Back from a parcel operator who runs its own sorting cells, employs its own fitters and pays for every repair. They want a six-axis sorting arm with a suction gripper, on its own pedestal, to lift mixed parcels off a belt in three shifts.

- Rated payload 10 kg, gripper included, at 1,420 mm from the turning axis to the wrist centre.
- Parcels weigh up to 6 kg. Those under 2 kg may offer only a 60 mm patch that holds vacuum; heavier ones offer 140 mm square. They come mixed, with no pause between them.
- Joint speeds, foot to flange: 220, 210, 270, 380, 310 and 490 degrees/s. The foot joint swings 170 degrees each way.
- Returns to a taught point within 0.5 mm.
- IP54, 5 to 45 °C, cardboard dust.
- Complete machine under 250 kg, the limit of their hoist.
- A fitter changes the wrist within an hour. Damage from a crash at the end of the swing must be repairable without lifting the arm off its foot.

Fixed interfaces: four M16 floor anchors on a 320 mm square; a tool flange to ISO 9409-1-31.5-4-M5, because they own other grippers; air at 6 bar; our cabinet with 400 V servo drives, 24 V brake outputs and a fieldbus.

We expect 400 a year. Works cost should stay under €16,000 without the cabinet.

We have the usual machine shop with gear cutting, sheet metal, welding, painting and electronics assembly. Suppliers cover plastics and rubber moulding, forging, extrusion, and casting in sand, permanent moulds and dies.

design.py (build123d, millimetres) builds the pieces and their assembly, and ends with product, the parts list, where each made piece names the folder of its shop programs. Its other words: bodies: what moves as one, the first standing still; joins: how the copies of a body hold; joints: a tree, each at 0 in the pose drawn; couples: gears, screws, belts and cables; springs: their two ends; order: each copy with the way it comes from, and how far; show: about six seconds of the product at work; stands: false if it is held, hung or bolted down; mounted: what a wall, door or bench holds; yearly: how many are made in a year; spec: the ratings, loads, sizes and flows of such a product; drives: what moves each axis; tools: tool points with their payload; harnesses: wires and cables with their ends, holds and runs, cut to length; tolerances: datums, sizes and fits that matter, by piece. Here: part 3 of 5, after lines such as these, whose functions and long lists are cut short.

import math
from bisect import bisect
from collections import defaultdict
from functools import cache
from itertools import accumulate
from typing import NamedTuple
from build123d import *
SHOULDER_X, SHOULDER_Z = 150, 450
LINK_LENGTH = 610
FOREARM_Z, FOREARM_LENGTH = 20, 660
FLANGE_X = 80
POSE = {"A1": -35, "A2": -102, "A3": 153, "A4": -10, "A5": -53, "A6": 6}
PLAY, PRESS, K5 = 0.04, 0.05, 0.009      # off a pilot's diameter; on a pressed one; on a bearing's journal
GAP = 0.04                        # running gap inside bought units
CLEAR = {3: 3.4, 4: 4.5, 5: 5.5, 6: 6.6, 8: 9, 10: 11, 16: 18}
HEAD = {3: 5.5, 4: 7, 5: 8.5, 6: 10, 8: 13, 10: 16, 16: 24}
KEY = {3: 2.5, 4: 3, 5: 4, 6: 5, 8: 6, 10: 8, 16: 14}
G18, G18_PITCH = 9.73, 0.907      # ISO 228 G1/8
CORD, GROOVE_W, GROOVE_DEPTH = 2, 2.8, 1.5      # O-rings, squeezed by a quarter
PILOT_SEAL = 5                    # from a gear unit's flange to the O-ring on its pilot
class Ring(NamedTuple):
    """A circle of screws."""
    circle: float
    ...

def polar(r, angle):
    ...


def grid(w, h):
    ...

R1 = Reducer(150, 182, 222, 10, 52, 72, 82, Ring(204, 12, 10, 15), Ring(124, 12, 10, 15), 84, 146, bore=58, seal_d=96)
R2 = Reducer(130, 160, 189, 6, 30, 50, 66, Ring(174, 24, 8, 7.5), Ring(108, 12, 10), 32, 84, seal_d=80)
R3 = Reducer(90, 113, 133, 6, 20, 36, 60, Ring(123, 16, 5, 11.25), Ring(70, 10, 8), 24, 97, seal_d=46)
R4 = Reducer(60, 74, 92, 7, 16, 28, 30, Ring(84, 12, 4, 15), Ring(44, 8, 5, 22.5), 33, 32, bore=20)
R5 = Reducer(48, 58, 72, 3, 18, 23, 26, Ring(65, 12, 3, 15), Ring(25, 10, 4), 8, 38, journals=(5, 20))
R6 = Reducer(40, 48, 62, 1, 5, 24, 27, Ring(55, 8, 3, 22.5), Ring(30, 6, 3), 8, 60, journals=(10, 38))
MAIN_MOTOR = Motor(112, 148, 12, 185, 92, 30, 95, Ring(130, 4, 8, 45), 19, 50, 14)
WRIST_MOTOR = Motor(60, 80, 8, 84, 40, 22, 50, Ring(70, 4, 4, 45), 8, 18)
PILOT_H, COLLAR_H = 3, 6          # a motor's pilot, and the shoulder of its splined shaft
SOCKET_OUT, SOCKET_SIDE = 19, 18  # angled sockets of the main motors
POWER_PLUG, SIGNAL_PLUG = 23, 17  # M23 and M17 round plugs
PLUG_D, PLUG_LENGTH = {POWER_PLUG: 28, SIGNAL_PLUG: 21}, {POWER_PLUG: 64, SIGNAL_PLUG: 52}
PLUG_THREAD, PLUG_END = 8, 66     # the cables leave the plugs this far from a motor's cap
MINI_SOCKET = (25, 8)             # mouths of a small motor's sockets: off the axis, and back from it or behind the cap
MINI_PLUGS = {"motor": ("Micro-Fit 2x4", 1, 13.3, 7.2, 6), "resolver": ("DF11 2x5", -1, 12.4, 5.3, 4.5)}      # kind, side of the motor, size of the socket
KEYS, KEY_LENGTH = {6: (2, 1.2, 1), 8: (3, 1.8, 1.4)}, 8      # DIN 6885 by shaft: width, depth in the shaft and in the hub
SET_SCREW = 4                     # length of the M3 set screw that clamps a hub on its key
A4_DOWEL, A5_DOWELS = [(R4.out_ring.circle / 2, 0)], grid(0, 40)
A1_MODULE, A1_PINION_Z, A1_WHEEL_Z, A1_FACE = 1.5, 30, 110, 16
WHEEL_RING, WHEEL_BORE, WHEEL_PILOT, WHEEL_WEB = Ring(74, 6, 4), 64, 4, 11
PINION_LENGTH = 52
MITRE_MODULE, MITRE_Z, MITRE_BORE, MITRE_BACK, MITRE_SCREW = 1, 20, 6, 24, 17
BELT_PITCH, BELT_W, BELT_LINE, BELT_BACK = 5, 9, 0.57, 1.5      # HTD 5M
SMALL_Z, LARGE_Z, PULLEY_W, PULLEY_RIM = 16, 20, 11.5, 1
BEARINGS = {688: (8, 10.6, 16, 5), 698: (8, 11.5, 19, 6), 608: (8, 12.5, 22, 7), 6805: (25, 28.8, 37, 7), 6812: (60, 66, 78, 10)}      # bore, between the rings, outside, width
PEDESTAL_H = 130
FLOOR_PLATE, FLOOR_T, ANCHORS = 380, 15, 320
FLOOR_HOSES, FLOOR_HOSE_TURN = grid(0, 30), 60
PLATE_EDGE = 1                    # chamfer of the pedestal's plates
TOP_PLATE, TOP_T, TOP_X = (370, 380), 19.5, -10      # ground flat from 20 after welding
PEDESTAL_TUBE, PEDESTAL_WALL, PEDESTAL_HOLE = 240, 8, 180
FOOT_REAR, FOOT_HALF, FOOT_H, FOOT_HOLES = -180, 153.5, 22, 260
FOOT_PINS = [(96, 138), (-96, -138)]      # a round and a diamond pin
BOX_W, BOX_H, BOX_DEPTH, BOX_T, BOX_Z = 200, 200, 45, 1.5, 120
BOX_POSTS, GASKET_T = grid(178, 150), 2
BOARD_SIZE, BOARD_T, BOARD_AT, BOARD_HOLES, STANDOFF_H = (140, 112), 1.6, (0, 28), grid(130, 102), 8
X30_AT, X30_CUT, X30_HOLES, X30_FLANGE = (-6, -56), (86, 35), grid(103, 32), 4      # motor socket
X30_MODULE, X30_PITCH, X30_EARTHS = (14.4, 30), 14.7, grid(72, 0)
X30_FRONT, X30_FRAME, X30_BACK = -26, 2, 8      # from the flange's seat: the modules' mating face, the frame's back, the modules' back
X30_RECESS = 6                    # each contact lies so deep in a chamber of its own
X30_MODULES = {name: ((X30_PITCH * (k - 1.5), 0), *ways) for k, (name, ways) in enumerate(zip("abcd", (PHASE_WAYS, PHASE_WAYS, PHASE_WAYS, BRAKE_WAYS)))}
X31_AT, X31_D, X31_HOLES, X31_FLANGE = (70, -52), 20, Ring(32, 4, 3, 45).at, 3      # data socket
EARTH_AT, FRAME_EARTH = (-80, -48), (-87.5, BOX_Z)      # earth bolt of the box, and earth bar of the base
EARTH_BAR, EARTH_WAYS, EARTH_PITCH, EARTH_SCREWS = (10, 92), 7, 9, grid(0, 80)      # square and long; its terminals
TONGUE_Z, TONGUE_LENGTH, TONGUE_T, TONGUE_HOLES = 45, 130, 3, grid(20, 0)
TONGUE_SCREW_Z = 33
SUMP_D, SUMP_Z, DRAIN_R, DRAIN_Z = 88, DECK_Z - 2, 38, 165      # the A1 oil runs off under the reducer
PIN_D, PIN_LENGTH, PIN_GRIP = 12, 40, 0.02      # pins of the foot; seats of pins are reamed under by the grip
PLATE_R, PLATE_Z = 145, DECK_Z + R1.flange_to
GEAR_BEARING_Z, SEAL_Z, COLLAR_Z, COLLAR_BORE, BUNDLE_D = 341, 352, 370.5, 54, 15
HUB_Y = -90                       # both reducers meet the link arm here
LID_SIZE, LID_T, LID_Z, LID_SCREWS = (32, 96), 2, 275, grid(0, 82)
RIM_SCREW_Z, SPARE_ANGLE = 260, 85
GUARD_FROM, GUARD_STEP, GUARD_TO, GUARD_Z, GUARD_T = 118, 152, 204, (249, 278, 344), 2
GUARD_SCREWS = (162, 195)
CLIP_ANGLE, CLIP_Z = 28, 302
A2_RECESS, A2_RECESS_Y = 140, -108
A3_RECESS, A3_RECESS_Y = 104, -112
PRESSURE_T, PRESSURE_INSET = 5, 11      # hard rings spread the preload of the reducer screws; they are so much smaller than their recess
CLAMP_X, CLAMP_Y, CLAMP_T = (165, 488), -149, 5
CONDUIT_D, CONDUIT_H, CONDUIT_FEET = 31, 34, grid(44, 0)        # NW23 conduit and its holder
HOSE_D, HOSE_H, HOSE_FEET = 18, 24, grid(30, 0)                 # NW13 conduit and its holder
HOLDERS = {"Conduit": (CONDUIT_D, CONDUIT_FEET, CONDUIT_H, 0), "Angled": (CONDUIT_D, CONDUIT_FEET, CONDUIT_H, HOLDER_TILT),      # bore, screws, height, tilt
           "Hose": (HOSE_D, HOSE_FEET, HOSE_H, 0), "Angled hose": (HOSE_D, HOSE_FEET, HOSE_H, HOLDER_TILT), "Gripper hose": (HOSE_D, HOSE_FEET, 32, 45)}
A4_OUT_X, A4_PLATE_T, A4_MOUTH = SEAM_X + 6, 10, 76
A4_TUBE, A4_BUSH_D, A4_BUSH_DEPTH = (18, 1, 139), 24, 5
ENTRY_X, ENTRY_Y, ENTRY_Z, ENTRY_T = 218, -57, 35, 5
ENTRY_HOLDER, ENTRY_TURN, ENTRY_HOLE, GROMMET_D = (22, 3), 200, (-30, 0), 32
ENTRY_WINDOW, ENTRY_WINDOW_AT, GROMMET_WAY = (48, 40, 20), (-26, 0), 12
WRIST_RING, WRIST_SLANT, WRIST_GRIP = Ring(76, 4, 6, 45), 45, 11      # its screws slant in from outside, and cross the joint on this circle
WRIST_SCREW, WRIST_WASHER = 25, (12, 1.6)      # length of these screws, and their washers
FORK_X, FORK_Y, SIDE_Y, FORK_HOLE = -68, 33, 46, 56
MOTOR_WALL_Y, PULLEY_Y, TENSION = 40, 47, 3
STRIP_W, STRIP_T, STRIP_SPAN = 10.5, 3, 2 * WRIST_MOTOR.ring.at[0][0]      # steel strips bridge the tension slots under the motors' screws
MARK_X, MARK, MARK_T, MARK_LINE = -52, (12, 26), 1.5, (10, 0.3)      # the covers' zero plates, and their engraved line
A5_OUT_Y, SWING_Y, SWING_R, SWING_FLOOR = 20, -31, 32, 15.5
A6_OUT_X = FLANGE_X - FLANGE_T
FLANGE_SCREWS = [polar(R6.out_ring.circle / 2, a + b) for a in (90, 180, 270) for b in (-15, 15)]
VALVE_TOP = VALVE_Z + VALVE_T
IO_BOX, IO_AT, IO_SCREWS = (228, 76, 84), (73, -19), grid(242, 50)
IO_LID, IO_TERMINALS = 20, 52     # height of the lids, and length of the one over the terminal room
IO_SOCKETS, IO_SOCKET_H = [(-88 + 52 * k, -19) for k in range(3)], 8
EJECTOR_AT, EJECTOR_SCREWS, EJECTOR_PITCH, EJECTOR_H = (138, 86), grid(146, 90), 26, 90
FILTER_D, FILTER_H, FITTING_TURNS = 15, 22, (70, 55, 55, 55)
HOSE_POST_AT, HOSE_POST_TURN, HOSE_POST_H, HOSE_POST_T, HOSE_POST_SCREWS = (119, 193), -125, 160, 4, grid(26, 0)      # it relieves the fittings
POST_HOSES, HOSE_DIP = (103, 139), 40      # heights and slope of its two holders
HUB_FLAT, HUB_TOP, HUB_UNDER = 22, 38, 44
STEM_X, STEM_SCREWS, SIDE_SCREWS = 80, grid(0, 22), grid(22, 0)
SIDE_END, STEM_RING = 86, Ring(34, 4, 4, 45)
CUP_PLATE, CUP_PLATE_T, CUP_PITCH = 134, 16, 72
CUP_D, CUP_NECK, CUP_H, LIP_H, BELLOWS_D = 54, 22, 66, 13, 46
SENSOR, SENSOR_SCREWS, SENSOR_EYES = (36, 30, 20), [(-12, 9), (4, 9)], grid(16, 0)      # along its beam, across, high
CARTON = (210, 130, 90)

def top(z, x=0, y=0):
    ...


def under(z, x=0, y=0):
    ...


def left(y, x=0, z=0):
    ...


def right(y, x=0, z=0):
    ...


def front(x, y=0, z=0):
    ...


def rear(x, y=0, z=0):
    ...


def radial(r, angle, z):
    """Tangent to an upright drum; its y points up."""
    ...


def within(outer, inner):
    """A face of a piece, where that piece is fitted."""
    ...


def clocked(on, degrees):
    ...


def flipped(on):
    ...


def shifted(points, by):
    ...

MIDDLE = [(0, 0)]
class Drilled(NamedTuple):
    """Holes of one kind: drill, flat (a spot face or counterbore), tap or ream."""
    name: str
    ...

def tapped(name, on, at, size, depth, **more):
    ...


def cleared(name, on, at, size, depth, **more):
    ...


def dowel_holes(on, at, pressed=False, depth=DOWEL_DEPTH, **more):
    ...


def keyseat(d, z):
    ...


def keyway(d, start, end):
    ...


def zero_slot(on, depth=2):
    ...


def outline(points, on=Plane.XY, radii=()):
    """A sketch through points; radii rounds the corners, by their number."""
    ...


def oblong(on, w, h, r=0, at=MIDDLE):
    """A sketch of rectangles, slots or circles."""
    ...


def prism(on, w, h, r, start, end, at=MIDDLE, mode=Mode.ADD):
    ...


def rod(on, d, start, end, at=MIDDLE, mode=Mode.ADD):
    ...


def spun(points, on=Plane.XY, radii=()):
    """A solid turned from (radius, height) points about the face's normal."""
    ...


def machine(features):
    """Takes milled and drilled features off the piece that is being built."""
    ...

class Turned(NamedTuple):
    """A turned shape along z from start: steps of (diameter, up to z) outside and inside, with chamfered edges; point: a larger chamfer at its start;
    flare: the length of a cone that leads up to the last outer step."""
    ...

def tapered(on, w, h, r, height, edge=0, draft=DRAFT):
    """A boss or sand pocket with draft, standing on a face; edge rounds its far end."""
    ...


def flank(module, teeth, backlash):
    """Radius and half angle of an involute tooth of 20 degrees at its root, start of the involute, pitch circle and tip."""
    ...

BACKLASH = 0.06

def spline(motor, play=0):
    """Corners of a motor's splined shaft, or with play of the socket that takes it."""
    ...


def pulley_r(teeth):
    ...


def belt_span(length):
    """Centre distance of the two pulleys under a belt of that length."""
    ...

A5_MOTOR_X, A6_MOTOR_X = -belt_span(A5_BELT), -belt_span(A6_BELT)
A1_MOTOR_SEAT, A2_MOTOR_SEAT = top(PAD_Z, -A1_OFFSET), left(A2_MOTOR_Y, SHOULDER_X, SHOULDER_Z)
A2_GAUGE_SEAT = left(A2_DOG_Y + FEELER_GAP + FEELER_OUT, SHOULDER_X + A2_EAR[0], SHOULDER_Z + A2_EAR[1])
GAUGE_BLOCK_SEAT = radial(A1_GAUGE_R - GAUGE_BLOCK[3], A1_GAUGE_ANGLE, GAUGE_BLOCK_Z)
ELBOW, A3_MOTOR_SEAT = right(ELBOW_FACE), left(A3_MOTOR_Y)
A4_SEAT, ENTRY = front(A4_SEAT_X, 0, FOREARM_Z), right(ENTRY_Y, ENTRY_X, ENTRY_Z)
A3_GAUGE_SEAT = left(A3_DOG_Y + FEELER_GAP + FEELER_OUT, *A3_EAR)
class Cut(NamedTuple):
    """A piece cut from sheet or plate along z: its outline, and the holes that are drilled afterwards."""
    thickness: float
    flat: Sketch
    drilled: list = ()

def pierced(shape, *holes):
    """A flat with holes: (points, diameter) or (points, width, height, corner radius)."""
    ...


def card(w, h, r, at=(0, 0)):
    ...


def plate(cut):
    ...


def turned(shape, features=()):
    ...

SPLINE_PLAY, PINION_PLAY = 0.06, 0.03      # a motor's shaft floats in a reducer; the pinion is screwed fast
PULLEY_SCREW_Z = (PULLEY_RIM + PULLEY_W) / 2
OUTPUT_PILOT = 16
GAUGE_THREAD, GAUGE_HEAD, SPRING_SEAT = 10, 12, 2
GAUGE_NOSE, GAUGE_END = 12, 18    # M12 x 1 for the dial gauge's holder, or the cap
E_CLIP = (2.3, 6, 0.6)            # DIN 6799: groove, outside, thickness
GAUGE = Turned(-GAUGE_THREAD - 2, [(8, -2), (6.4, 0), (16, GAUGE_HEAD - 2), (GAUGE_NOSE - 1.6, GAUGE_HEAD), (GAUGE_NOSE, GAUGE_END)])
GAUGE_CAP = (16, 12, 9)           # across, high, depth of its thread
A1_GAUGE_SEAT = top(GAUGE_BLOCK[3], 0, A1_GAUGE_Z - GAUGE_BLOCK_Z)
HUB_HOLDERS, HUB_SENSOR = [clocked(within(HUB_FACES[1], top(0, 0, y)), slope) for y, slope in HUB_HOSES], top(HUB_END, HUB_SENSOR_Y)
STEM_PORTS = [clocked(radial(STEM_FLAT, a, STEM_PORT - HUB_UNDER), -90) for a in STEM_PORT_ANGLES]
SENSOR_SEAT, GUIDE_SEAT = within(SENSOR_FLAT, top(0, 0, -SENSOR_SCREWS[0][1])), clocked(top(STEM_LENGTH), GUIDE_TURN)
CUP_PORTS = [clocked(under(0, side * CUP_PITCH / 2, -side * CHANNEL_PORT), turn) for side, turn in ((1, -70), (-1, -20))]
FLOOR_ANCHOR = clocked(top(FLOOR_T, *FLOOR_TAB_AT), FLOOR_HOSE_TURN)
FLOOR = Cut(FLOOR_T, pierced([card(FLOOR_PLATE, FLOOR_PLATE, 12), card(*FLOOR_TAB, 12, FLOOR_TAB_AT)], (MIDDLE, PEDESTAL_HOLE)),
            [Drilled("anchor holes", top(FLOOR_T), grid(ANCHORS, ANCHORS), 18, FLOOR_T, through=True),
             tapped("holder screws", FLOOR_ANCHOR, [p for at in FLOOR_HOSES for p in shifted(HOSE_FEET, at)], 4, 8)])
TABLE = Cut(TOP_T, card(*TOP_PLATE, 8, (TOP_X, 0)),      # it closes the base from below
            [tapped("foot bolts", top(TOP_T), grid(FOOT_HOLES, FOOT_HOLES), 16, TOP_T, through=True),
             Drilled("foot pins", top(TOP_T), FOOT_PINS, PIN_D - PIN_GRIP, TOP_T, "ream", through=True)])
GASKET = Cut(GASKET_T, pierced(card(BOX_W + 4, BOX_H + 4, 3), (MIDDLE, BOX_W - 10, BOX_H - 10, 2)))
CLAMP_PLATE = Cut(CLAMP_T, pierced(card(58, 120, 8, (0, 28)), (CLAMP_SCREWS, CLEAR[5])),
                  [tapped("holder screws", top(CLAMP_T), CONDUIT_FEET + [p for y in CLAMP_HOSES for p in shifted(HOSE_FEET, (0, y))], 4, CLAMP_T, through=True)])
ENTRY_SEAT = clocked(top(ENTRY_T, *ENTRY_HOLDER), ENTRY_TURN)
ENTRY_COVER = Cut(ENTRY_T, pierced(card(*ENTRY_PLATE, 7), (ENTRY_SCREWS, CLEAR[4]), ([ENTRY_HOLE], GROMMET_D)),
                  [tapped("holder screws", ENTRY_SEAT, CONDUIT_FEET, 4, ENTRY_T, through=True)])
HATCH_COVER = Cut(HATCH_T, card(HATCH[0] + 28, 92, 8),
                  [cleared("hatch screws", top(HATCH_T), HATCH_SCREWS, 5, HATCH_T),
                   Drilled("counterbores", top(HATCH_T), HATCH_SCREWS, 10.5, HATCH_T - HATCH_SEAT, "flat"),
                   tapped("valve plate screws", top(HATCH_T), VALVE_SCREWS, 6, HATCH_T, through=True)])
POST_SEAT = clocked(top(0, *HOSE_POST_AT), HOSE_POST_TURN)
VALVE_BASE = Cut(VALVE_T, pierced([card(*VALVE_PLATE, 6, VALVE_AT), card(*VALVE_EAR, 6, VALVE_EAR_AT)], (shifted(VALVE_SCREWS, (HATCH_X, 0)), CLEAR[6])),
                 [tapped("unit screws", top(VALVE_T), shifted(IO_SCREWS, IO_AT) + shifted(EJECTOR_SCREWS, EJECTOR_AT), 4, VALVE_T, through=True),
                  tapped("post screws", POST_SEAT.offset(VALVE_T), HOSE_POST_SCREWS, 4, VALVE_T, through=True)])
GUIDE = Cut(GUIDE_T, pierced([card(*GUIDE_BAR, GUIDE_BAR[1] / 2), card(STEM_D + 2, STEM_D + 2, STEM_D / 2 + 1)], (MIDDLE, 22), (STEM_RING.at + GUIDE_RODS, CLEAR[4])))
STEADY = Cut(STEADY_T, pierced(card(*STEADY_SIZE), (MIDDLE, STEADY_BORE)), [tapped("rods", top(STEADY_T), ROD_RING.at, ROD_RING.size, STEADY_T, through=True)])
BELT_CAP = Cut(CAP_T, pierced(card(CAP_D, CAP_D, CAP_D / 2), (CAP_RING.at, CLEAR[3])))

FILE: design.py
STOP_LID = Cut(LID_T, pierced(card(*LID_SIZE, LID_SIZE[0] / 2), (LID_SCREWS, CLEAR[4])))
CLAMP_STRIP = Cut(STRIP_T, pierced(card(STRIP_SPAN + STRIP_W, STRIP_W, 3), (grid(STRIP_SPAN, 0), CLEAR[4])))
ZERO_PLATE = Cut(MARK_T, card(*MARK, 2))


def pressure_ring(recess, ring):
    d = recess - PRESSURE_INSET
    return Cut(PRESSURE_T, pierced(card(d, d, d / 2), (MIDDLE, 2 * ring.circle - d), (ring.at, CLEAR[ring.size])))

A2_RING, A3_RING = pressure_ring(A2_RECESS, R2.out_ring), pressure_ring(A3_RECESS, R3.out_ring)


def bevelled(cut):
    """A plate whose outline is chamfered on both faces."""
    with BuildPart() as part:
        add(plate(cut))
        for side in (-1, 0):
            chamfer(part.faces().sort_by(Axis.Z)[side].outer_wire().edges(), PLATE_EDGE)
    return part.part


def make_floor_plate():
    return bevelled(FLOOR)


def make_pedestal_tube():
    with BuildPart() as part:
        prism(Plane.XY, PEDESTAL_TUBE, PEDESTAL_TUBE, 2 * PEDESTAL_WALL, FLOOR_T, PEDESTAL_H - TOP_T)
        inside = PEDESTAL_TUBE - 2 * PEDESTAL_WALL
        prism(Plane.XY, inside, inside, PEDESTAL_WALL, 0, PEDESTAL_H, mode=Mode.SUBTRACT)
    return part.part


def make_pedestal_plate():
    return bevelled(TABLE)


def make_box_gasket():
    return plate(GASKET)


def make_clamp_plate():
    return plate(CLAMP_PLATE)


def make_entry_plate():
    return plate(ENTRY_COVER)


def make_hatch_cover():
    return plate(HATCH_COVER)


def make_valve_plate():
    return plate(VALVE_BASE)


def make_guide_plate():
    return plate(GUIDE)


def make_steady_ring():
    return plate(STEADY)


def make_belt_cap():
    return plate(BELT_CAP)


def make_stop_lid():
    return plate(STOP_LID)


def make_clamp_strip():
    return plate(CLAMP_STRIP)


def make_zero_plate():
    with BuildPart() as part:
        add(plate(ZERO_PLATE))
        prism(top(MARK_T), *MARK_LINE, 0, -0.3, 0, mode=Mode.SUBTRACT)
    return part.part


def make_a2_pressure_ring():
    return plate(A2_RING)


def make_a3_pressure_ring():
    return plate(A3_RING)


def upturned(on, reach, height, t, r):
    """The section of a sheet that runs out along x to reach and is bent up there, with the inner radius r."""
    return outline([(0, 0), (reach, 0), (reach, height), (reach - t, height), (reach - t, t), (0, t)], on, {1: r + t, 4: r})


BOX_HOLES = [(BOX_POSTS, CLEAR[5]), (shifted(BOARD_HOLES, BOARD_AT), 4.2), ([X30_AT], *X30_CUT, 3), (shifted(X30_HOLES, X30_AT), CLEAR[4]),
             ([X31_AT], X31_D + 0.5), (shifted(X31_HOLES, X31_AT), CLEAR[3]), ([EARTH_AT], CLEAR[8])]
BOX_CORNER, BOX_SEAM = 2 * BOX_T + 0.5, BOX_T + 0.2      # from the outside to the end of a bend, and to the end of a wall


def make_connector_box():      # its corners are welded shut and ground; the beads are left out
    with BuildPart() as part:
        for turn in range(4):
            across, along = (BOX_W, BOX_H)[turn % 2], (BOX_H, BOX_W)[turn % 2]
            extrude(upturned(Plane.XZ.rotated((0, 0, 90 * turn)), across / 2, BOX_DEPTH, BOX_T, BOX_T), along / 2 - BOX_CORNER, both=True)
            prism(top(0).rotated((0, 0, 90 * turn)), BOX_T, along - 2 * BOX_SEAM, 0, BOX_CORNER, BOX_DEPTH, [((across - BOX_T) / 2, 0)])
        floor = card(BOX_W, BOX_H, 0)
        extrude(floor - pierced(floor, *BOX_HOLES), BOX_T, dir=(0, 0, 1), mode=Mode.SUBTRACT)
    return part.part


class Angle(NamedTuple):
    """A sheet bent once: a foot along x with cut holes, and an upright."""
    t: float
    r: float
    width: float
    foot: float
    height: float
    holes: list
    drilled: list = ()


def angle(a):
    with BuildPart() as part:
        extrude(upturned(Plane.XZ, a.foot, a.height, a.t, a.r), a.width / 2, both=True)
        for at, d in a.holes:
            rod(Plane.XY, d, 0, a.t, at, Mode.SUBTRACT)
        machine(a.drilled)
    return part.part


TONGUE_EDGE = 7
TONGUE = Angle(TONGUE_T, TONGUE_T, 34, TONGUE_Z + TONGUE_T - TONGUE_SCREW_Z + TONGUE_EDGE, TONGUE_LENGTH, [([(TONGUE_EDGE, y) for y, _ in TONGUE_HOLES], CLEAR[4])])
POST_EDGE, POST_FOOT = 9, 34
POST_FACE = Plane((POST_FOOT - HOSE_POST_T, 0, 0), (0, -1, 0), (-1, 0, 0))
POST_HOLDERS = [clocked(within(POST_FACE, top(0, 0, z)), -HOSE_DIP) for z in POST_HOSES]
HOSE_POST = Angle(HOSE_POST_T, 6, 42, POST_FOOT, HOSE_POST_H, [([(POST_EDGE, y) for y, _ in HOSE_POST_SCREWS], CLEAR[4])],
                  [tapped("holder screws", on, HOSE_FEET, 4, HOSE_POST_T, through=True) for on in POST_HOLDERS])


def make_harness_bracket():
    return angle(TONGUE)


def make_hose_post():
    return angle(HOSE_POST)


def make_cable_guard():
    low, step, high = GUARD_Z
    with BuildPart() as part:
        for start, bottom in ((GUARD_FROM, step), (GUARD_STEP, low)):
            wall = oblong(Plane.XZ.rotated((0, 0, start)), GUARD_T, high - bottom, at=[(PLATE_R + GUARD_T / 2, (bottom + high) / 2)])
            revolve(wall, Axis.Z, GUARD_TO - start)
        machine([cleared("rim screw", radial(PLATE_R + GUARD_T, a, RIM_SCREW_Z), MIDDLE, 5, 2 * GUARD_T) for a in GUARD_SCREWS])
    return part.part


def make_resolver_board():
    return plate(Cut(BOARD_T, pierced(card(*BOARD_SIZE, 0), (BOARD_HOLES, 3.2))))


# ================================================================ bought units
END_WALL = 3


def race(unit):
    """The rib of a gear unit's main bearing, which keeps the output in the case."""
    return unit.out_d / 2 + 2.5, unit.body_from + 4, unit.body_from + 4 + unit.length / 4


def end_wall(unit):
    """Where the case's end wall begins, and where it or its neck ends."""
    outer = unit.journals[1:]
    return min([unit.length - END_WALL, *outer]), max([unit.length, *[z + BEARINGS[688][3] + 1 for z in outer]])


def cam(unit):
    """The wave generator, or the eccentric of a cycloidal unit."""
    end = end_wall(unit)[0] - GAP
    return min(unit.out_d / 2 - 2, unit.input_d / 2 + 16), end - unit.length * (0.45 if unit.seal_d else 0.25), end


def output_holes(unit):
    return FLANGE_SCREWS if unit is R6 else unit.out_ring.at, 2 * unit.out_ring.size + 1


def seal_groove(on, bore_d):
    middle = bore_d / 2 + CORD / 2
    add(spun([(middle + s * GROOVE_W / 2, z) for s, z in ((-1, 0), (1, 0), (1, GROOVE_DEPTH), (-1, GROOVE_DEPTH))], on), mode=Mode.SUBTRACT)


def make_reducer_case(unit):
    (rib, low, high), inner, outer, (wall, neck) = race(unit), unit.out_d / 2 + GAP, (unit.body_d - PLAY) / 2, end_wall(unit)
    with BuildPart() as part:
        add(spun([(inner, unit.body_from), (outer, unit.body_from), (outer, unit.flange_from), (unit.flange_d / 2, unit.flange_from), (unit.flange_d / 2, unit.flange_to),
                  (outer, unit.flange_to), (outer, unit.length), (unit.input_d / 2 + GAP, unit.length), (unit.input_d / 2 + GAP, wall), (inner, wall),
                  (inner, high + GAP), (rib + GAP, high + GAP), (rib + GAP, low - GAP), (inner, low - GAP)]))
        rod(Plane.XY, CLEAR[unit.case_ring.size], unit.flange_from, unit.flange_to, unit.case_ring.at, Mode.SUBTRACT)
        if unit.seal_d:
            revolve(oblong(Plane.XZ, 2 * GROOVE_DEPTH, GROOVE_W, at=[(unit.body_d / 2, unit.flange_to + PILOT_SEAL)]), Axis.Z, mode=Mode.SUBTRACT)
            rod(Plane.XY, 12, wall, unit.length, Ring(unit.out_d - 13, 8, 0).at, Mode.SUBTRACT)      # the input side is open to the oil
        if unit.journals:
            rod(Plane.XY, 24, wall, neck)
            rod(Plane.XY, unit.input_d + 2 * GAP, wall, neck, mode=Mode.SUBTRACT)
            rod(top(unit.journals[1]), BEARINGS[688][2], 0, BEARINGS[688][3], mode=Mode.SUBTRACT)
        if unit is R6:
            machine([zero_slot(under(unit.body_from, -unit.body_d / 2))])
    return part.part


def make_reducer_output(unit):
    (rib, low, high), (lobe, floor, end), outer = race(unit), cam(unit), (unit.out_d - PLAY) / 2
    inner = A4_TUBE[0] / 2 + 0.03 if unit is R4 else unit.bore / 2
    at, depth = output_holes(unit)
    with BuildPart() as part:
        add(spun([(inner, 0), (outer, 0), (outer, low), (rib, low), (rib, high), (outer, high), (outer, end - 0.5), (lobe + 0.5, end - 0.5), (lobe + 0.5, floor - GAP), (inner, floor - GAP)]))
        rod(Plane.XY, unit.out_ring.size, 0, depth, at, Mode.SUBTRACT)
        if unit.seal_d:
            seal_groove(Plane.XY, unit.seal_d)
        if unit.journals:
            rod(Plane.XY, BEARINGS[688][2], unit.journals[0], floor, mode=Mode.SUBTRACT)
        if unit is R1:
            rod(top(0, DRAIN_R), 9, 0, floor, mode=Mode.SUBTRACT)      # oil way
        if unit in (R4, R5):
            machine([dowel_holes(under(0), A4_DOWEL if unit is R4 else A5_DOWELS)])
        if unit is R6:
            rod(Plane.XY, OUTPUT_PILOT, 0, 3, mode=Mode.SUBTRACT)
    return part.part


def make_reducer_input(unit, motor=None):
    lobe, floor, end = cam(unit)
    with BuildPart() as part:
        rod(Plane.XY, 2 * lobe, floor, end)
        rod(Plane.XY, unit.input_d, unit.journals[0] + 0.5 if unit.journals else end, A6_OUT_X - MITRE_BACK if unit is R6 else unit.input_to)
        if unit is R1:
            rod(top(unit.input_to), WHEEL_BORE - PLAY / 2, 0, WHEEL_PILOT)
            rod(top(unit.input_to), WHEEL_RING.size, -12, 0, WHEEL_RING.at, Mode.SUBTRACT)
        if unit is R5:
            machine([keyseat(unit.input_d, PULLEY_Y + PULLEY_SCREW_Z - A5_OUT_Y)])
        if unit is R6:      # the mitre gear's thrust goes into a shoulder
            rod(Plane.XY, MITRE_BORE, end, unit.input_to)
            machine([keyseat(MITRE_BORE, A6_OUT_X - MITRE_SCREW)])
        if unit.bore:
            rod(Plane.XY, unit.bore, 0, unit.input_to + WHEEL_PILOT, mode=Mode.SUBTRACT)
        if motor:
            extrude(outline(spline(motor, SPLINE_PLAY), top(unit.input_to)), motor.shaft - COLLAR_H, dir=(0, 0, -1), mode=Mode.SUBTRACT)
    return part.part


def make_input_bearing():      # a ball bearing 688 inside a gear unit, drawn as one ring
    bore_d, _, outside, width = BEARINGS[688]
    return turned(Turned(0, [(outside, width)], [(bore_d + 2 * GAP, width)], 0.2))


def rotor_steps(motor):
    """Diameters and ends of shaft, magnet drum, brake disc and resolver rotor."""
    stack, core = motor.length - motor.cap, motor.shaft_d + 5
    return [(core, 0.16 * stack), (0.55 * motor.frame, 0.72 * stack), (core, 0.82 * stack), (0.6 * motor.frame, 0.86 * stack), (core, stack + 3), (0.45 * motor.cap_d, motor.length - 7)]


def socket_mouth(motor, d):
    """Where a plug is screwed onto a main motor; it points toward the flange."""
    return under(motor.length - motor.cap - PLUG_END + PLUG_LENGTH[d], motor.frame / 2 + SOCKET_OUT, SOCKET_SIDE if d == SIGNAL_PLUG else -SOCKET_SIDE)


def mini_socket(motor, kind):
    """Power and resolver have a socket each, on opposite sides."""
    off, back = MINI_PLUGS[kind][1] * MINI_SOCKET[0], MINI_SOCKET[1]
    return top(motor.length + back, 0, off) if motor.bore else Plane((back, off, motor.length - motor.cap / 2), (0, 0, 1), (-1, 0, 0))


def make_motor_case(motor):
    stack, large = motor.length - motor.cap, motor.ring.size > 4
    with BuildPart() as part:
        rod(Plane.XY, motor.corner_d, 0, stack)
        if motor.frame < motor.corner_d:
            prism(Plane.XY, motor.frame, motor.frame, 0, 0, stack, mode=Mode.INTERSECT)
            for turn in range(4):      # corners are relieved for the flange screws
                relief = top(0).rotated((0, 0, 45 + 90 * turn))
                prism(relief, 40, motor.frame, 0, motor.flange, stack, [(motor.ring.circle / 2 - HEAD[motor.ring.size] / 2 + 19, 0)], Mode.SUBTRACT)
        add(tapered(top(stack), motor.cap_d, motor.cap_d, motor.cap_d / 2, motor.cap, 4 if large else 1))
        rod(Plane.XY, motor.pilot_d - PLAY, -PILOT_H, 0)
        rod(Plane.XY, CLEAR[motor.ring.size] if large else motor.ring.size, 0, motor.flange, motor.ring.at, Mode.SUBTRACT)
        if large:
            seal_groove(Plane.XY, motor.pilot_d + 5)
            for z in (0.2 * stack, 0.7 * stack):      # seams of the end shields
                extrude(top(z) * pierced(card(200, 200, 0), (MIDDLE, motor.frame - 2, motor.frame - 2, 1)), 1.5, dir=(0, 0, 1), mode=Mode.SUBTRACT)
            for d in PLUG_D:
                mouth = socket_mouth(motor, d)
                prism(mouth, SOCKET_OUT + d + 4, d + 4, d / 2 + 2, -21, 0, [(-SOCKET_OUT / 2, 0)])
                rod(mouth, d, 0, PLUG_THREAD)
        else:
            for kind, (_, _, w, h, depth) in MINI_PLUGS.items():
                prism(mini_socket(motor, kind), motor.cap, 9.5, 0, -10, 0)
                prism(mini_socket(motor, kind), w, h, 0, -depth, 0, mode=Mode.SUBTRACT)
        if motor.bore:
            rod(Plane.XY, A4_BUSH_D, 0, motor.length, mode=Mode.SUBTRACT)
        z = -PILOT_H
        for d, to in rotor_steps(motor):
            rod(Plane.XY, d + (2 * GAP if d == motor.shaft_d + 5 else 1), z - GAP, to + GAP, mode=Mode.SUBTRACT)
            z = to
    return part.part


def make_motor_rotor(motor):
    collar = COLLAR_H if motor.splines else PILOT_H
    with BuildPart() as part:
        revolve(Turned(-collar, rotor_steps(motor), edge=0).section(), Axis.Z)
        if motor.splines:
            extrude(outline(spline(motor)), motor.shaft, dir=(0, 0, -1))
        else:
            rod(Plane.XY, motor.shaft_d, -motor.shaft, 0)
            machine([keyseat(motor.shaft_d, MOTOR_WALL_Y - PULLEY_Y - PULLEY_W + PULLEY_SCREW_Z)])
        if motor.bore:
            rod(Plane.XY, motor.bore, -motor.shaft, motor.length, mode=Mode.SUBTRACT)
        if motor is MAIN_MOTOR:
            rod(top(-motor.shaft), 8, 0, 19, mode=Mode.SUBTRACT)
    return part.part


def make_plug(d):
    with BuildPart() as part:
        revolve(Turned(0, [(PLUG_D[d], 20), (d + 1, PLUG_LENGTH[d] - 10), (d - 4, PLUG_LENGTH[d])], edge=1).section(), Axis.Z)
        hexagon(top(PLUG_LENGTH[d] - 10), d - 1, 6)
        rod(Plane.XY, d, 0, PLUG_THREAD + 1, mode=Mode.SUBTRACT)
    return part.part


def make_mitre_gear():
    """Its apex lies at the origin; the hub has a keyway and a set screw."""
    pitch, slope = MITRE_MODULE * MITRE_Z / 2, math.sqrt(0.5)
    back = pitch / slope
    side = [(r * math.sin(math.radians(a)), r * math.cos(math.radians(a)) - back) for r, a in flank(MITRE_MODULE, MITRE_Z / slope, 2 * BACKLASH)]
    side[0] = (side[0][0], side[0][1] - 0.4)
    heel = [Vector(pitch + h * slope, u, pitch - h * slope) for u, h in side + [(-u, h) for u, h in side[::-1]]]
    tooth = Solid.make_loft([Wire.make_polygon([p * k for p in heel]) for k in (0.99, 0.72)], ruled=True)
    root = (pitch - 1.25 * MITRE_MODULE * slope, pitch + 1.25 * MITRE_MODULE * slope)
    with BuildPart() as part:
        add(spun([(MITRE_BORE / 2, 0.7 * root[1]), (0.7 * root[0], 0.7 * root[1]), root, (8, root[1] + 1.2), (8, MITRE_BACK - 1.5), (5.2, MITRE_BACK - 1.5),
                  (5.2, MITRE_BACK), (MITRE_BORE / 2, MITRE_BACK)]))
        add([Rot(0, 0, 360 * k / MITRE_Z) * tooth for k in range(MITRE_Z)])
        keyway(MITRE_BORE, 0, MITRE_BACK)
        rod(front(0, 0, MITRE_SCREW), 3, 0, 9, mode=Mode.SUBTRACT)
    return part.part


def make_belt(length):
    """Round the driven pulley at the origin and the motor pulley behind it; the teeth in mesh are left out"""
    span, large, small = belt_span(length), pulley_r(LARGE_Z), pulley_r(SMALL_Z)
    lean = 90 + math.degrees(math.asin((large - small) / span))
    with BuildPart() as part:
        with BuildSketch():
            for more, mode in ((BELT_BACK, Mode.ADD), (0.01, Mode.SUBTRACT)):
                a, b = Vector(polar(large + more, lean)), Vector(polar(small + more, lean)) - (span, 0)
                with BuildLine():
                    Line(a, b)
                    ThreePointArc(b, (-span - small - more, 0), (b.X, -b.Y))
                    Line((b.X, -b.Y), (a.X, -a.Y))
                    ThreePointArc((a.X, -a.Y), (large + more, 0), a)
                make_face(mode=mode)
            along = (b - a).normalized()
            teeth = [a + along * BELT_PITCH * k - Vector(polar(0.5, lean)) for k in range(3, int(span / BELT_PITCH) - 2)]
            with Locations(*[(p.X, side * p.Y) for p in teeth for side in (-1, 1)]):
                Circle(1.5)
        extrude(amount=BELT_W)
    return part.part


def make_bearing_ring(size, outer):
    bore_d, between, outside, width = BEARINGS[size]
    balls = [(0, width / 3), (3, 2 * width / 3)] * (size in (608, 6812))      # drawn as a rib
    between = [(between + more + 2 * GAP * outer, to + GAP * outer * (1 if more else -1) * (to < width)) for more, to in (*balls, (0, width))]
    return turned(Turned(0, [(outside, width)] if outer else between, between if outer else [(bore_d, width)], 0.2))


def make_shaft_seal(size):
    lip, outside, width, wall = size[0] / 2, size[1] / 2 + 0.15, size[2], size[2] / 4
    return spun([(lip - 0.2, wall), (lip + wall, wall / 2), (lip + wall, width - wall), (outside - wall, width - wall), (outside - wall, 0), (outside, 0), (outside, width),
                 (lip + 0.4 * wall, width)])


def make_o_ring(d):
    with BuildPart() as part:
        Torus(d / 2 + CORD / 2, CORD / 2)
    return part.part


def hexagon(on, across, height, mode=Mode.ADD):
    extrude(outline([polar(across / math.sqrt(3), 60 * k) for k in range(6)], on), height, dir=on.z_dir, mode=mode)


def make_screw(size, length):
    with BuildPart() as part:
        revolve(outline([(0, -length), (0.38 * size, -length), (size / 2, 0.12 * size - length), (size / 2, 0), (HEAD[size] / 2, 0),
                         (HEAD[size] / 2, 0.9 * size), (0.45 * HEAD[size], size), (0, size)], Plane.XZ), Axis.Z)
        hexagon(under(size), KEY[size], 0.55 * size, Mode.SUBTRACT)
    return part.part


def make_wrist_screw():      # it stands on its captive washer
    with BuildPart() as part:
        add(Pos(0, 0, WRIST_WASHER[1]) * make_screw(WRIST_RING.size, WRIST_SCREW))
        rod(Plane.XY, WRIST_WASHER[0], 0, WRIST_WASHER[1])
    return part.part


def make_button_screw():      # ISO 7380 M3x6
    with BuildPart() as part:
        revolve(outline([(0, -6), (1.5, -6), (1.5, 0), (2.85, 0), (2.85, 0.3), (2.3, 1.1), (1.3, 1.65), (0, 1.65)], Plane.XZ), Axis.Z)
        hexagon(under(1.65), 2, 1.1, Mode.SUBTRACT)
    return part.part


def make_set_screw(size, length):
    with BuildPart() as part:
        revolve(Turned(-length, [(size, 0)], edge=0.12 * size).section(), Axis.Z)
        hexagon(under(0), size / 2, 0.4 * length, Mode.SUBTRACT)
    return part.part


def make_nut(size, across, height):
    with BuildPart() as part:
        hexagon(Plane.XY, across, height)
        rod(Plane.XY, size, 0, height, mode=Mode.SUBTRACT)
    return part.part


def make_washer(bore_d, outside, t):
    return turned(Turned(0, [(outside, t)], [(bore_d, t)], 0))


def make_pin(d, length, start=0):
    return turned(Turned(start, [(d, start + length)]))


def make_diamond_pin():
    """Relieved along x above its seat, so that it only clocks the foot."""
    with BuildPart() as part:
        add(make_pin(PIN_D, PIN_LENGTH))
        for a in (-30, 30, 150, 210):
            prism(clocked(top(TOP_T), a), 4, 2 * PIN_D, 0, 0, PIN_LENGTH, [(PIN_D / 2 + 0.5, 0)], Mode.SUBTRACT)
    return part.part


def make_key(d):
    width = KEYS[d][0]
    with BuildPart() as part:
        prism(Plane.XY, width, KEY_LENGTH, width / 2, 0, width)
    return part.part


def make_clip(bore_d, outside, t, gap):
    with BuildPart() as part:
        add(make_washer(bore_d, outside, t))
        prism(Plane.XY, outside, gap, 0, 0, t, [(outside / 2, 0)], Mode.SUBTRACT)
    return part.part


def make_post(size, across, length):
    with BuildPart() as part:
        hexagon(Plane.XY, across, length)
        rod(Plane.XY, size, -8, 0)
        rod(top(length), size, -12, 0, mode=Mode.SUBTRACT)
    return part.part


def make_oil_plug():      # DIN 908 M10x1
    with BuildPart() as part:
        revolve(Turned(-8, [(10, 0), (14, 3)]).section(), Axis.Z)
        hexagon(under(3), 5, 5, Mode.SUBTRACT)
    return part.part


def make_grommet():
    return turned(Turned(-2, [(GROMMET_D + 2, 0), (GROMMET_D + 0.6, ENTRY_T), (GROMMET_D + 6, ENTRY_T + 2)], [(GROMMET_D - 6, 3), (GROMMET_WAY, ENTRY_T + 2)], 0.8))


POT_D, POT_FLOOR, POT_RIM, POT_TOP = 42, -7, 2, 3.5


def make_tube_grommet():
    """It sits in the column over the cable tube's end and turns with the harness, which is potted in its cup."""
    ribs = [(COLLAR_BORE + (1.5 if k % 2 else -1), 1.8 * (k - 4)) for k in range(5)]
    return turned(Turned(-9, [*ribs, (COLLAR_BORE + 6, POT_RIM)], [(BUNDLE_D, POT_FLOOR), (POT_D, POT_RIM)], 0))


def make_potting():
    """It fills the cup to a crown that sheds water, and the gaps between the leads, which are etched for it; the sleeves end in it. The leads' room is one bore"""
    return spun([(BUNDLE_D / 2, POT_FLOOR), (POT_D / 2, POT_FLOOR), (POT_D / 2, POT_RIM), (BUNDLE_D / 2, POT_TOP)])


def make_breather_drain():
    with BuildPart() as part:
        rod(Plane.XY, 8, -7, 0)
        hexagon(Plane.XY, 11, 5)
        rod(Plane.XY, 4, -7, 3.5, mode=Mode.SUBTRACT)      # a sintered disc closes its mouth
    return part.part


def make_gauge_cap():
    d, height, depth = GAUGE_CAP
    with BuildPart() as part:
        revolve(Turned(0, [(d, height)]).section(), Axis.Z)
        rod(Plane.XY, GAUGE_NOSE, 0, depth, mode=Mode.SUBTRACT)
        prism(top(height), d, 1.6, 0, -1.5, 0, mode=Mode.SUBTRACT)
    return part.part


EARTH_MOUTHS = front(EARTH_BAR[0] / 2, 0, EARTH_BAR[0] / 2)
EARTH_ROW = [EARTH_PITCH * (k - (EARTH_WAYS - 1) / 2) for k in range(EARTH_WAYS)]


def make_earth_bar():
    side, length = EARTH_BAR
    with BuildPart() as part:
        prism(Plane.XY, side, length, 0, 0, side)
        rod(top(side), 6, 0, 3, [(0, y) for y in EARTH_ROW])
        rod(EARTH_MOUTHS, 4, -8, 0, [(y, 0) for y in EARTH_ROW], Mode.SUBTRACT)
        rod(Plane.XY, CLEAR[5], 0, side, EARTH_SCREWS, Mode.SUBTRACT)
    return part.part


HOLDER_FOOT = 5.5


def holder_axis(height, tilt):
    return Plane((0, 0, height), (0, 1, 0), (math.cos(math.radians(tilt)), 0, -math.sin(math.radians(tilt))))


def make_holder(d, feet, height, tilt):
    """A hinged holder for corrugated conduit, which runs along x and dips by tilt."""
    span = 2 * feet[1][0]
    half = span / 2 - 7 - tilt * d / 200
    with BuildPart() as part:
        prism(Plane.XY, span + 11, 0.8 * d, 4, 0, HOLDER_FOOT)
        prism(Plane.XY, 2 * half, 0.8 * d, 0, 0, height)
        add(holder_axis(height, tilt) * turned(Turned(-half, [(1.42 * d, half)], edge=1.5)))
        rod(holder_axis(height, tilt), d, -span, span / 2 + 1, mode=Mode.SUBTRACT)
        rod(Plane.XY, CLEAR[4], 0, HOLDER_FOOT, feet, Mode.SUBTRACT)
    return part.part


CLIP_AXIS, CLIP_T = front(0, CLIP_Z - RIM_SCREW_Z, -17.5), 2


def make_conduit_clip():
    with BuildPart() as part:
        prism(top(0, 0, (CLIP_AXIS.origin.Y - 9) / 2), 20, CLIP_AXIS.origin.Y + 9, 0, 0, CLIP_T)
        rod(CLIP_AXIS, CONDUIT_D + 7, -10, 10)
        rod(CLIP_AXIS, CONDUIT_D, -10, 10, mode=Mode.SUBTRACT)
        rod(Plane.XY, CLEAR[5], 0, CLIP_T, mode=Mode.SUBTRACT)
    return part.part


MOUNT_H, MOUNT_SEAT = 8, 3
BELLY_AXIS, TIE_AXIS = front(0, 0, 12.5), front(0, 0, MOUNT_H + CONDUIT_D / 2 + 0.5)


def make_tie_mount():
    with BuildPart() as part:
        prism(Plane.XY, 14, 18, 3, 0, MOUNT_H)
        rod(Plane.XY, CLEAR[4], 0, MOUNT_SEAT, mode=Mode.SUBTRACT)
        prism(Plane.XY, 14, 9, 0, MOUNT_SEAT, MOUNT_H, mode=Mode.SUBTRACT)
        prism(Plane.XY, 5, 18, 0, 4, 6, mode=Mode.SUBTRACT)
    return part.part


def make_motor_socket():      # heavy-duty bulkhead housing, size 16B, with its frame and modules; the contacts are left out
    with BuildPart() as part:
        prism(Plane.XY, 113, 43, 4, -X30_FLANGE, 0)
        prism(Plane.XY, 93, 43, 5, -29, -X30_FLANGE)
        prism(Plane.XY, 84, 35, 3, -29, -14, mode=Mode.SUBTRACT)
        prism(Plane.XY, X30_CUT[0] - 2, X30_CUT[1] - 2, 3, 0, X30_FRAME)
        prism(Plane.XY, 7, 12, 1, X30_FRAME, X30_BACK, X30_EARTHS)
        for seat, ways, d in X30_MODULES.values():
            prism(Plane.XY, *X30_MODULE, 1, X30_FRONT, X30_BACK, [seat])
            for start in (X30_FRONT, X30_BACK - X30_RECESS):
                rod(Plane.XY, d, start, start + X30_RECESS, shifted(ways, seat), Mode.SUBTRACT)
        rod(Plane.XY, CLEAR[4], -X30_FLANGE, 0, X30_HOLES, Mode.SUBTRACT)
    return part.part


def make_data_socket():      # M23 flange socket
    with BuildPart() as part:
        prism(Plane.XY, 28, 28, 2, -X31_FLANGE, 0)
        rod(Plane.XY, POWER_PLUG, -22, -X31_FLANGE)
        rod(Plane.XY, 18, -22, -10, mode=Mode.SUBTRACT)
        rod(Plane.XY, X31_D, 0, 8)
        rod(Plane.XY, 3.2, -X31_FLANGE, 0, X31_HOLES, Mode.SUBTRACT)
    return part.part


IO_INLET = left(IO_BOX[1] / 2 + 18, -92, 40)


def make_junction_box():
    length, width, height = IO_BOX
    with BuildPart() as part:
        prism(Plane.XY, length + 26, width - 12, 4, 0, HOLDER_FOOT)
        prism(Plane.XY, length, width, 7, 0, height - IO_LID)
        for size, x in ((length - IO_TERMINALS, -IO_TERMINALS / 2 - 1), (IO_TERMINALS, (length - IO_TERMINALS) / 2 + 1)):
            add(tapered(top(height - IO_LID, x), size, width + 2, 8, IO_LID, 3))
            rod(top(height, x), 7, -4, 0, grid(size - 16, width - 14), Mode.SUBTRACT)      # wells of the lid's screws
        hexagon(IO_INLET.offset(-18), 17, 5)
        rod(IO_INLET, 15, -18, 0)
        rod(top(height), 12, 0, IO_SOCKET_H, IO_SOCKETS)
        rod(Plane.XY, CLEAR[4], 0, HOLDER_FOOT, IO_SCREWS, Mode.SUBTRACT)
    return part.part


EJECTOR_YS = [EJECTOR_PITCH * (k - 1.5) for k in range(4)]
VACUUM_PORTS = [top(EJECTOR_H, -50, y) for y in EJECTOR_YS]
AIR_INLET, BUS_INLET = [rear(-78, y, 72) for y in (34, 4)]
EJECTOR_SOCKET = rear(-72, -6, 30)


def make_ejector_terminal():
    """Four ejectors on one supply, each with its valve, vacuum switch and silencer."""
    with BuildPart() as part:
        prism(Plane.XY, 158, 4 * EJECTOR_PITCH, 4, 0, HOLDER_FOOT)
        prism(top(0, -50), 24, 4 * EJECTOR_PITCH, 2, 0, EJECTOR_H - 6)
        for y in EJECTOR_YS:
            prism(top(0, 0, y), 120, EJECTOR_PITCH - 3, 3, 0, EJECTOR_H)
            prism(top(EJECTOR_H, 28, y), 30, 14, 2, 0, 7)
            rod(front(60, y, 32), 18, 0, 7)
            rod(top(EJECTOR_H, -14, y), 6, 0, 2)      # hand override
            prism(front(60, y, 66), 15, 36, 2, 0, 3)
        rod(AIR_INLET, 22, -16, 0)
        rod(BUS_INLET, 22, -16, 0)
        rod(EJECTOR_SOCKET, 15, -10, 0)
        rod(AIR_INLET, 8, -30, 0, mode=Mode.SUBTRACT)
        for port in VACUUM_PORTS:
            rod(port, 6, -8, 0, mode=Mode.SUBTRACT)
        rod(Plane.XY, CLEAR[4], 0, HOLDER_FOOT, EJECTOR_SCREWS, Mode.SUBTRACT)
    return part.part


def make_socket_cap():
    with BuildPart() as part:
        revolve(Turned(0, [(17, 12), (14, 28)], edge=1).section(), Axis.Z)
        rod(Plane.XY, 12, 0, 9, mode=Mode.SUBTRACT)
    return part.part


def make_vacuum_filter():
    return turned(Turned(-5, [(6, 0), (FILTER_D, FILTER_H)], [(3, FILTER_H - 7), (6, FILTER_H)]))


FITTING_MOUTH = front(17, 0, 14)

def make_elbow_fitting():
    height = FITTING_MOUTH.origin.Z
    with BuildPart() as part:
        rod(Plane.XY, 6, -5, 0)
        hexagon(Plane.XY, 9, 5)
        rod(Plane.XY, 8, 5, height)
        rod(FITTING_MOUTH, 13, -22, 0)
        rod(Plane.XY, 3, -5, height, mode=Mode.SUBTRACT)
        rod(FITTING_MOUTH, 4, -19, 0, mode=Mode.SUBTRACT)
    return part.part


def make_cup_nipple():
    with BuildPart() as part:
        revolve(Turned(-6.5, [(G18, 0), (16, CUP_NECK - 8), (26, CUP_NECK)]).section(), Axis.Z)
        hexagon(top(8), 17, 6)
        rod(Plane.XY, 5, -6.5, CUP_NECK, mode=Mode.SUBTRACT)
    return part.part


def make_cup_bellows():      # drawn sucked in; a free cup is about 10 mm longer and stands proud of the steady ring
    r, fold = BELLOWS_D / 2 + 1, (CUP_H - LIP_H - CUP_NECK) / 6
    folds = [(r if k % 2 else r - 6, CUP_NECK + k * fold) for k in range(7)]
    inner = [(x - 3.5, z) for x, z in folds[:0:-1]]
    return spun([(2.5, CUP_NECK), *folds, *inner, (r - 7, CUP_NECK + 2.5), (2.5, CUP_NECK + 2.5)], radii={2: 3, 4: 3, 6: 3})


def make_cup_lip():
    r = CUP_D / 2
    return spun([(r - 14.5, 0), (r - 7, 0), (r - 3, 4), (r, LIP_H), (r - 2, LIP_H), (r - 6, 6), (r - 14.5, 3)])


SENSOR_SINK, SENSOR_OUTLET = 3, rear(-SENSOR[0] / 2 - 4, 0, SENSOR[2] / 2)


def make_sensor():
    """It looks along x."""
    length, width, height = SENSOR
    with BuildPart() as part:
        prism(Plane.XY, length, width, 2, 0, height)
        rod(front(length / 2, 0, height / 2), 8, -1, 0, SENSOR_EYES, Mode.SUBTRACT)
        rod(SENSOR_OUTLET, 7, -4, 0)
        machine([cleared("screws", top(height), SENSOR_SCREWS, 4, height), Drilled("counterbores", top(height), SENSOR_SCREWS, 8, SENSOR_SINK, "flat")])
    return part.part


def make_carton():
    with BuildPart() as part:
        prism(Plane.XY, CARTON[0], CARTON[1], 2, 0, CARTON[2])
    return part.part


FRAME = {"base": Pos(0, 0, PEDESTAL_H)}
FRAME["column"] = FRAME["base"] * Rot(0, 0, POSE["A1"])
FRAME["link arm"] = FRAME["column"] * Pos(SHOULDER_X, 0, SHOULDER_Z) * Rot(0, POSE["A2"], 0)
FRAME["arm"] = FRAME["link arm"] * Pos(LINK_LENGTH, 0, 0) * Rot(0, POSE["A3"], 0)
FRAME["wrist"] = FRAME["arm"] * Pos(FOREARM_LENGTH, 0, FOREARM_Z) * Rot(POSE["A4"], 0, 0)
FRAME["swing"] = FRAME["wrist"] * Rot(0, POSE["A5"], 0)
FRAME["tool"] = FRAME["swing"] * Pos(FLANGE_X, 0, 0) * Rot(POSE["A6"], 0, 0)
FRAME |= {rotor: FRAME[link] for rotor, link in {
    "A1 input": "column", "A1 rotor": "column", "A2 rotor": "column", "A3 rotor": "arm", "A4 rotor": "arm",
    "A5 input": "wrist", "A5 rotor": "wrist", "A6 input": "swing", "A6 cross shaft": "swing", "A6 rotor": "wrist",
    "A1 feeler": "column", "A2 feeler": "column", "A3 feeler": "arm"}.items()}


def point(link, *p):
    return [round(v, 3) for v in (FRAME[link] * Pos(*p)).position]


def way(link, *v):
    return [round(v, 6) for v in (FRAME[link] * Pos(*v)).position - FRAME[link].position]


# ================================================================ places of the copies, in the order of assembly
PLACES, BODIES, JOINS = defaultdict(list), {link: [] for link in FRAME}, []


def put(piece, link, on=Plane.XY, at=MIDDLE, travel=50, side=None, join=None, **more):
    """Fits copies on a face of a link. They come along its normal, or against it if travel is negative, or from side."""
    names = []
    for p in at:
        PLACES[piece].append(FRAME[link] * on.location * Pos(*p))
        names.append(f"{piece}-{len(PLACES[piece])}")
    BODIES[link] += names
    JOINS.extend([name, *join] for name in names if join)
    return {"put": names, "from": way(link, *(side or on.z_dir * math.copysign(1, travel))), "travel": abs(travel), **more}


def screws(size, length, link, on, at=MIDDLE):
    return put(f"Screw M{size}x{length}", link, on, at, length + 2)


def sideways(step, link, *aside):
    """The copy is brought in under an overhang before its last, straight move."""
    return {"put": step["put"], "path": [[v * step["travel"] for v in step["from"]], way(link, *aside)]}


def together(*steps):
    return steps[0] | {"put": [name for step in steps for name in step["put"]]}


def bench(name, link, side, travel, *steps, aside=None):
    """Built aside, then fitted as one."""
    fit = {"put": [f"@{name}"], "from": way(link, *side), "travel": travel}
    return [{"group": name, "steps": list(steps)}, sideways(fit, link, *aside) if aside else fit]


def last(piece):
    return f"{piece}-{len(PLACES[piece])}"


def gear_unit(axis, case, output, shaft, journals=()):
    bearings = [put(f"{axis} reducer {side} bearing", link, on.offset(z)) for side, (link, on), z in zip(("front", "rear"), (output, case), journals)]
    return together(put(f"{axis} reducer case", *case), put(f"{axis} reducer output", *output), put(f"{axis} reducer input", *shaft), *bearings)


def motor_unit(kind, link, rotor, on, turn=0):
    return together(put(f"{kind} motor", link, on), put(f"{kind} motor rotor", rotor, clocked(on, turn)))


def o_ring(d, link, on, travel=20):
    return put(f"O-ring {d}", link, on.offset(GROOVE_DEPTH / 2), travel=travel)


def pilot_ring(unit, link, on):
    """Seals a gear unit's case in its housing."""
    return put(f"O-ring {unit.body_d - 2 * GROOVE_DEPTH:g}", link, on.offset(unit.flange_to + PILOT_SEAL), travel=100)


def gauge(axis):
    link, on = GAUGES[axis]
    return [*bench(f"{axis} gauge", link, on.z_dir, 60,
                   put("Gauge cartridge", link, on),
                   put("Gauge spring", link, on.offset(SPRING_SEAT), travel=20),
                   put("Gauge feeler", f"{axis} feeler", on, travel=40),
                   put("E-clip", f"{axis} feeler", on.offset(GAUGE.start - E_CLIP[2]), travel=8, side=-on.x_dir, join=(last("Gauge feeler"), "snap"))),
            put("Gauge cap", link, on.offset(GAUGE_HEAD - 2))]


def holder(kind, link, on, length=10, **more):
    return [put(f"{kind} holder", link, on, **more), screws(4, length, link, on.offset(HOLDER_FOOT), HOLDERS[kind][1]) | more]


def tie_mounts(link, faces, travel):
    return [step | {"travel": travel} for on in faces for step in (put("Tie mount", link, on), screws(4, 8, link, on.offset(MOUNT_SEAT)))]


def bearing(size, outer, inner, shaft, travel=20):
    """outer, inner: the link and the face of each ring. It is pressed onto its shaft by the inner ring, and slides into its seat."""
    return together(put(f"Bearing {size} outer", *outer, travel=travel), put(f"Bearing {size} inner", *inner, travel=travel, join=(shaft, "press")))


def key_seat(piece, on):
    """The key's width, and the floor of its seat in the shaft."""
    d, z = (MITRE_BORE, MITRE_SCREW) if piece == "Mitre gear" else (8, PULLEY_SCREW_Z)
    width, depth, _ = KEYS[d]
    return width, within(on, front(d / 2 - depth, 0, z))


def key(piece, link, on):
    width, seat = key_seat(piece, on)
    return put(f"Key {width}x{width}", link, seat, travel=4)


def on_key(piece, link, on, travel):
    width, seat = key_seat(piece, on)
    return [put(piece, link, on, travel=travel), put("Set screw M3x4", link, seat.offset(width + SET_SCREW), travel=11)]


def keyed(piece, link, on, travel):
    return [key(piece, link, on), *on_key(piece, link, on, travel)]


def wrist_motor(rotor, on):
    wall = flipped(on.offset(MOTOR_WALL_Y - SIDE_Y))
    return [motor_unit("Wrist", "wrist", rotor, on) | {"travel": 110}, put("Clamp strip", "wrist", wall, grid(0, STRIP_SPAN), 20),
            screws(4, 16, "wrist", wall.offset(STRIP_T), WRIST_MOTOR.ring.at)]


def plugs(motor, link, on):
    path = [way(link, *move) for move in (on.z_dir * -10, on.x_dir * 35, on.z_dir * 130)]
    return [{"put": put(piece, link, within(on, socket_mouth(motor, d)))["put"], "path": path} for piece, d in (("Power plug", POWER_PLUG), ("Signal plug", SIGNAL_PLUG))]


X, Y, Z = Vector(1, 0, 0), Vector(0, 1, 0), Vector(0, 0, 1)
A1_MOTOR, A2_MOTOR, A3_MOTOR = clocked(A1_MOTOR_SEAT, 90), clocked(A2_MOTOR_SEAT, 180), clocked(A3_MOTOR_SEAT, 90)
A1_MESH, MITRE_MESH = 180 / A1_PINION_Z, 180 / MITRE_Z
A1_PINION_AT = clocked(A1_MOTOR_SEAT.offset(-COLLAR_H - PINION_LENGTH), A1_MESH)
A2_UNIT, A4_UNIT = left(HUB_Y, SHOULDER_X, SHOULDER_Z), rear(A4_OUT_X, 0, FOREARM_Z)
A4_MOTOR_AT = clocked(flipped(A4_SEAT), 180)
GAUGES = {"A1": ("column", within(GAUGE_BLOCK_SEAT, A1_GAUGE_SEAT)), "A2": ("column", A2_GAUGE_SEAT), "A3": ("arm", A3_GAUGE_SEAT)}
A5_MOTOR_AT, A6_MOTOR_AT = right(MOTOR_WALL_Y, A5_MOTOR_X), left(-MOTOR_WALL_Y, A6_MOTOR_X)
BOX_AT = front(FOOT_REAR - BOX_T - BOX_DEPTH, 0, BOX_Z)
BOX_FLOOR = BOX_AT.offset(BOX_T)
TONGUE_AT = Plane((FOOT_REAR - TONGUE_T, 0, TONGUE_SCREW_Z - TONGUE_EDGE), Z, X)
CLIP_AT = radial(PLATE_R, CLIP_ANGLE, RIM_SCREW_Z)
CLAMP_FACES = [right(CLAMP_Y - CLAMP_T, x) for x in CLAMP_X]
CONDUIT_FACES = [CLAMP_FACES[0], clocked(CLAMP_FACES[1], 180)]
FLOOR_FACES = [within(FLOOR_ANCHOR, top(-PEDESTAL_H, *at)) for at in FLOOR_HOSES]
ENTRY_FACE = within(ENTRY, ENTRY_SEAT)
IO_ON, EJECTOR_ON = top(VALVE_TOP, *IO_AT), top(VALVE_TOP, *EJECTOR_AT)
POST_ON = within(POST_SEAT, clocked(top(VALVE_TOP, 0, POST_EDGE), -90))
POST_FACES = [within(POST_ON, on) for on in POST_HOLDERS]
TOOL, STEM_ON, CUP_PLATE_ON = front(0), under(-HUB_UNDER, STEM_X), clocked(left(SIDE_END, STEM_X), -90)
STEM_FACE, CUP_FACE = within(STEM_ON, GUIDE_SEAT), CUP_PLATE_ON.offset(CUP_PLATE_T)
HOLDER_FACES = [within(TOOL, on) for on in HUB_HOLDERS]
SENSOR_FACES = [within(TOOL, HUB_SENSOR), within(STEM_ON, SENSOR_SEAT)]
IO_FACES = [within(IO_ON, top(IO_BOX[2], *at)) for at in IO_SOCKETS]
VALVE_FITTINGS = [clocked(within(EJECTOR_ON, port.offset(FILTER_H)), turn) for port, turn in zip(VACUUM_PORTS[::-1], FITTING_TURNS)]
TOOL_FITTINGS = [within(CUP_PLATE_ON, port) for port in CUP_PORTS] + [within(STEM_ON, port) for port in STEM_PORTS]
BELT_Y = PULLEY_Y + (PULLEY_W - BELT_W) / 2
NUT_M3, NUT_M4, NUT_M8 = (3, 5.5, 2.4), (4, 7, 3.2), (8, 13, 6.8)
LOCK_T, SMALL_LOCK_T, LUG_T = 0.8, 0.6, 1

# Screws and set screws go in with threadlocker, and plugs and fittings with thread sealant. Hatch cover, entry plate, stop lid, wrist covers,
# belt caps and the seats of the cable tube, the wrist and the A5 and A6 units get liquid gasket, and the leads in the arm's grommet are bedded in it.
# A1 to A3 are filled with oil, the other gears greased. None of these is drawn
# The screws on the pressure rings are of class 12.9, tightened to 38 kN (M10) and 24 kN (M8).
ORDER = [
    # pedestal
    put("Floor plate", "base", top(-PEDESTAL_H)),
    put("Pedestal tube", "base", top(-PEDESTAL_H), join=("Floor plate-1", "weld")),      # fillet welds all round
    put("Pedestal plate", "base", top(-TOP_T), join=("Pedestal tube-1", "weld")),
    put("Dowel 12x40", "base", top(-TOP_T, *FOOT_PINS[0]), join=("Pedestal plate-1", "press")),
    put("Diamond pin", "base", Plane((*FOOT_PINS[1], -TOP_T), (*FOOT_PINS[0], 0), Z), join=("Pedestal plate-1", "press")),
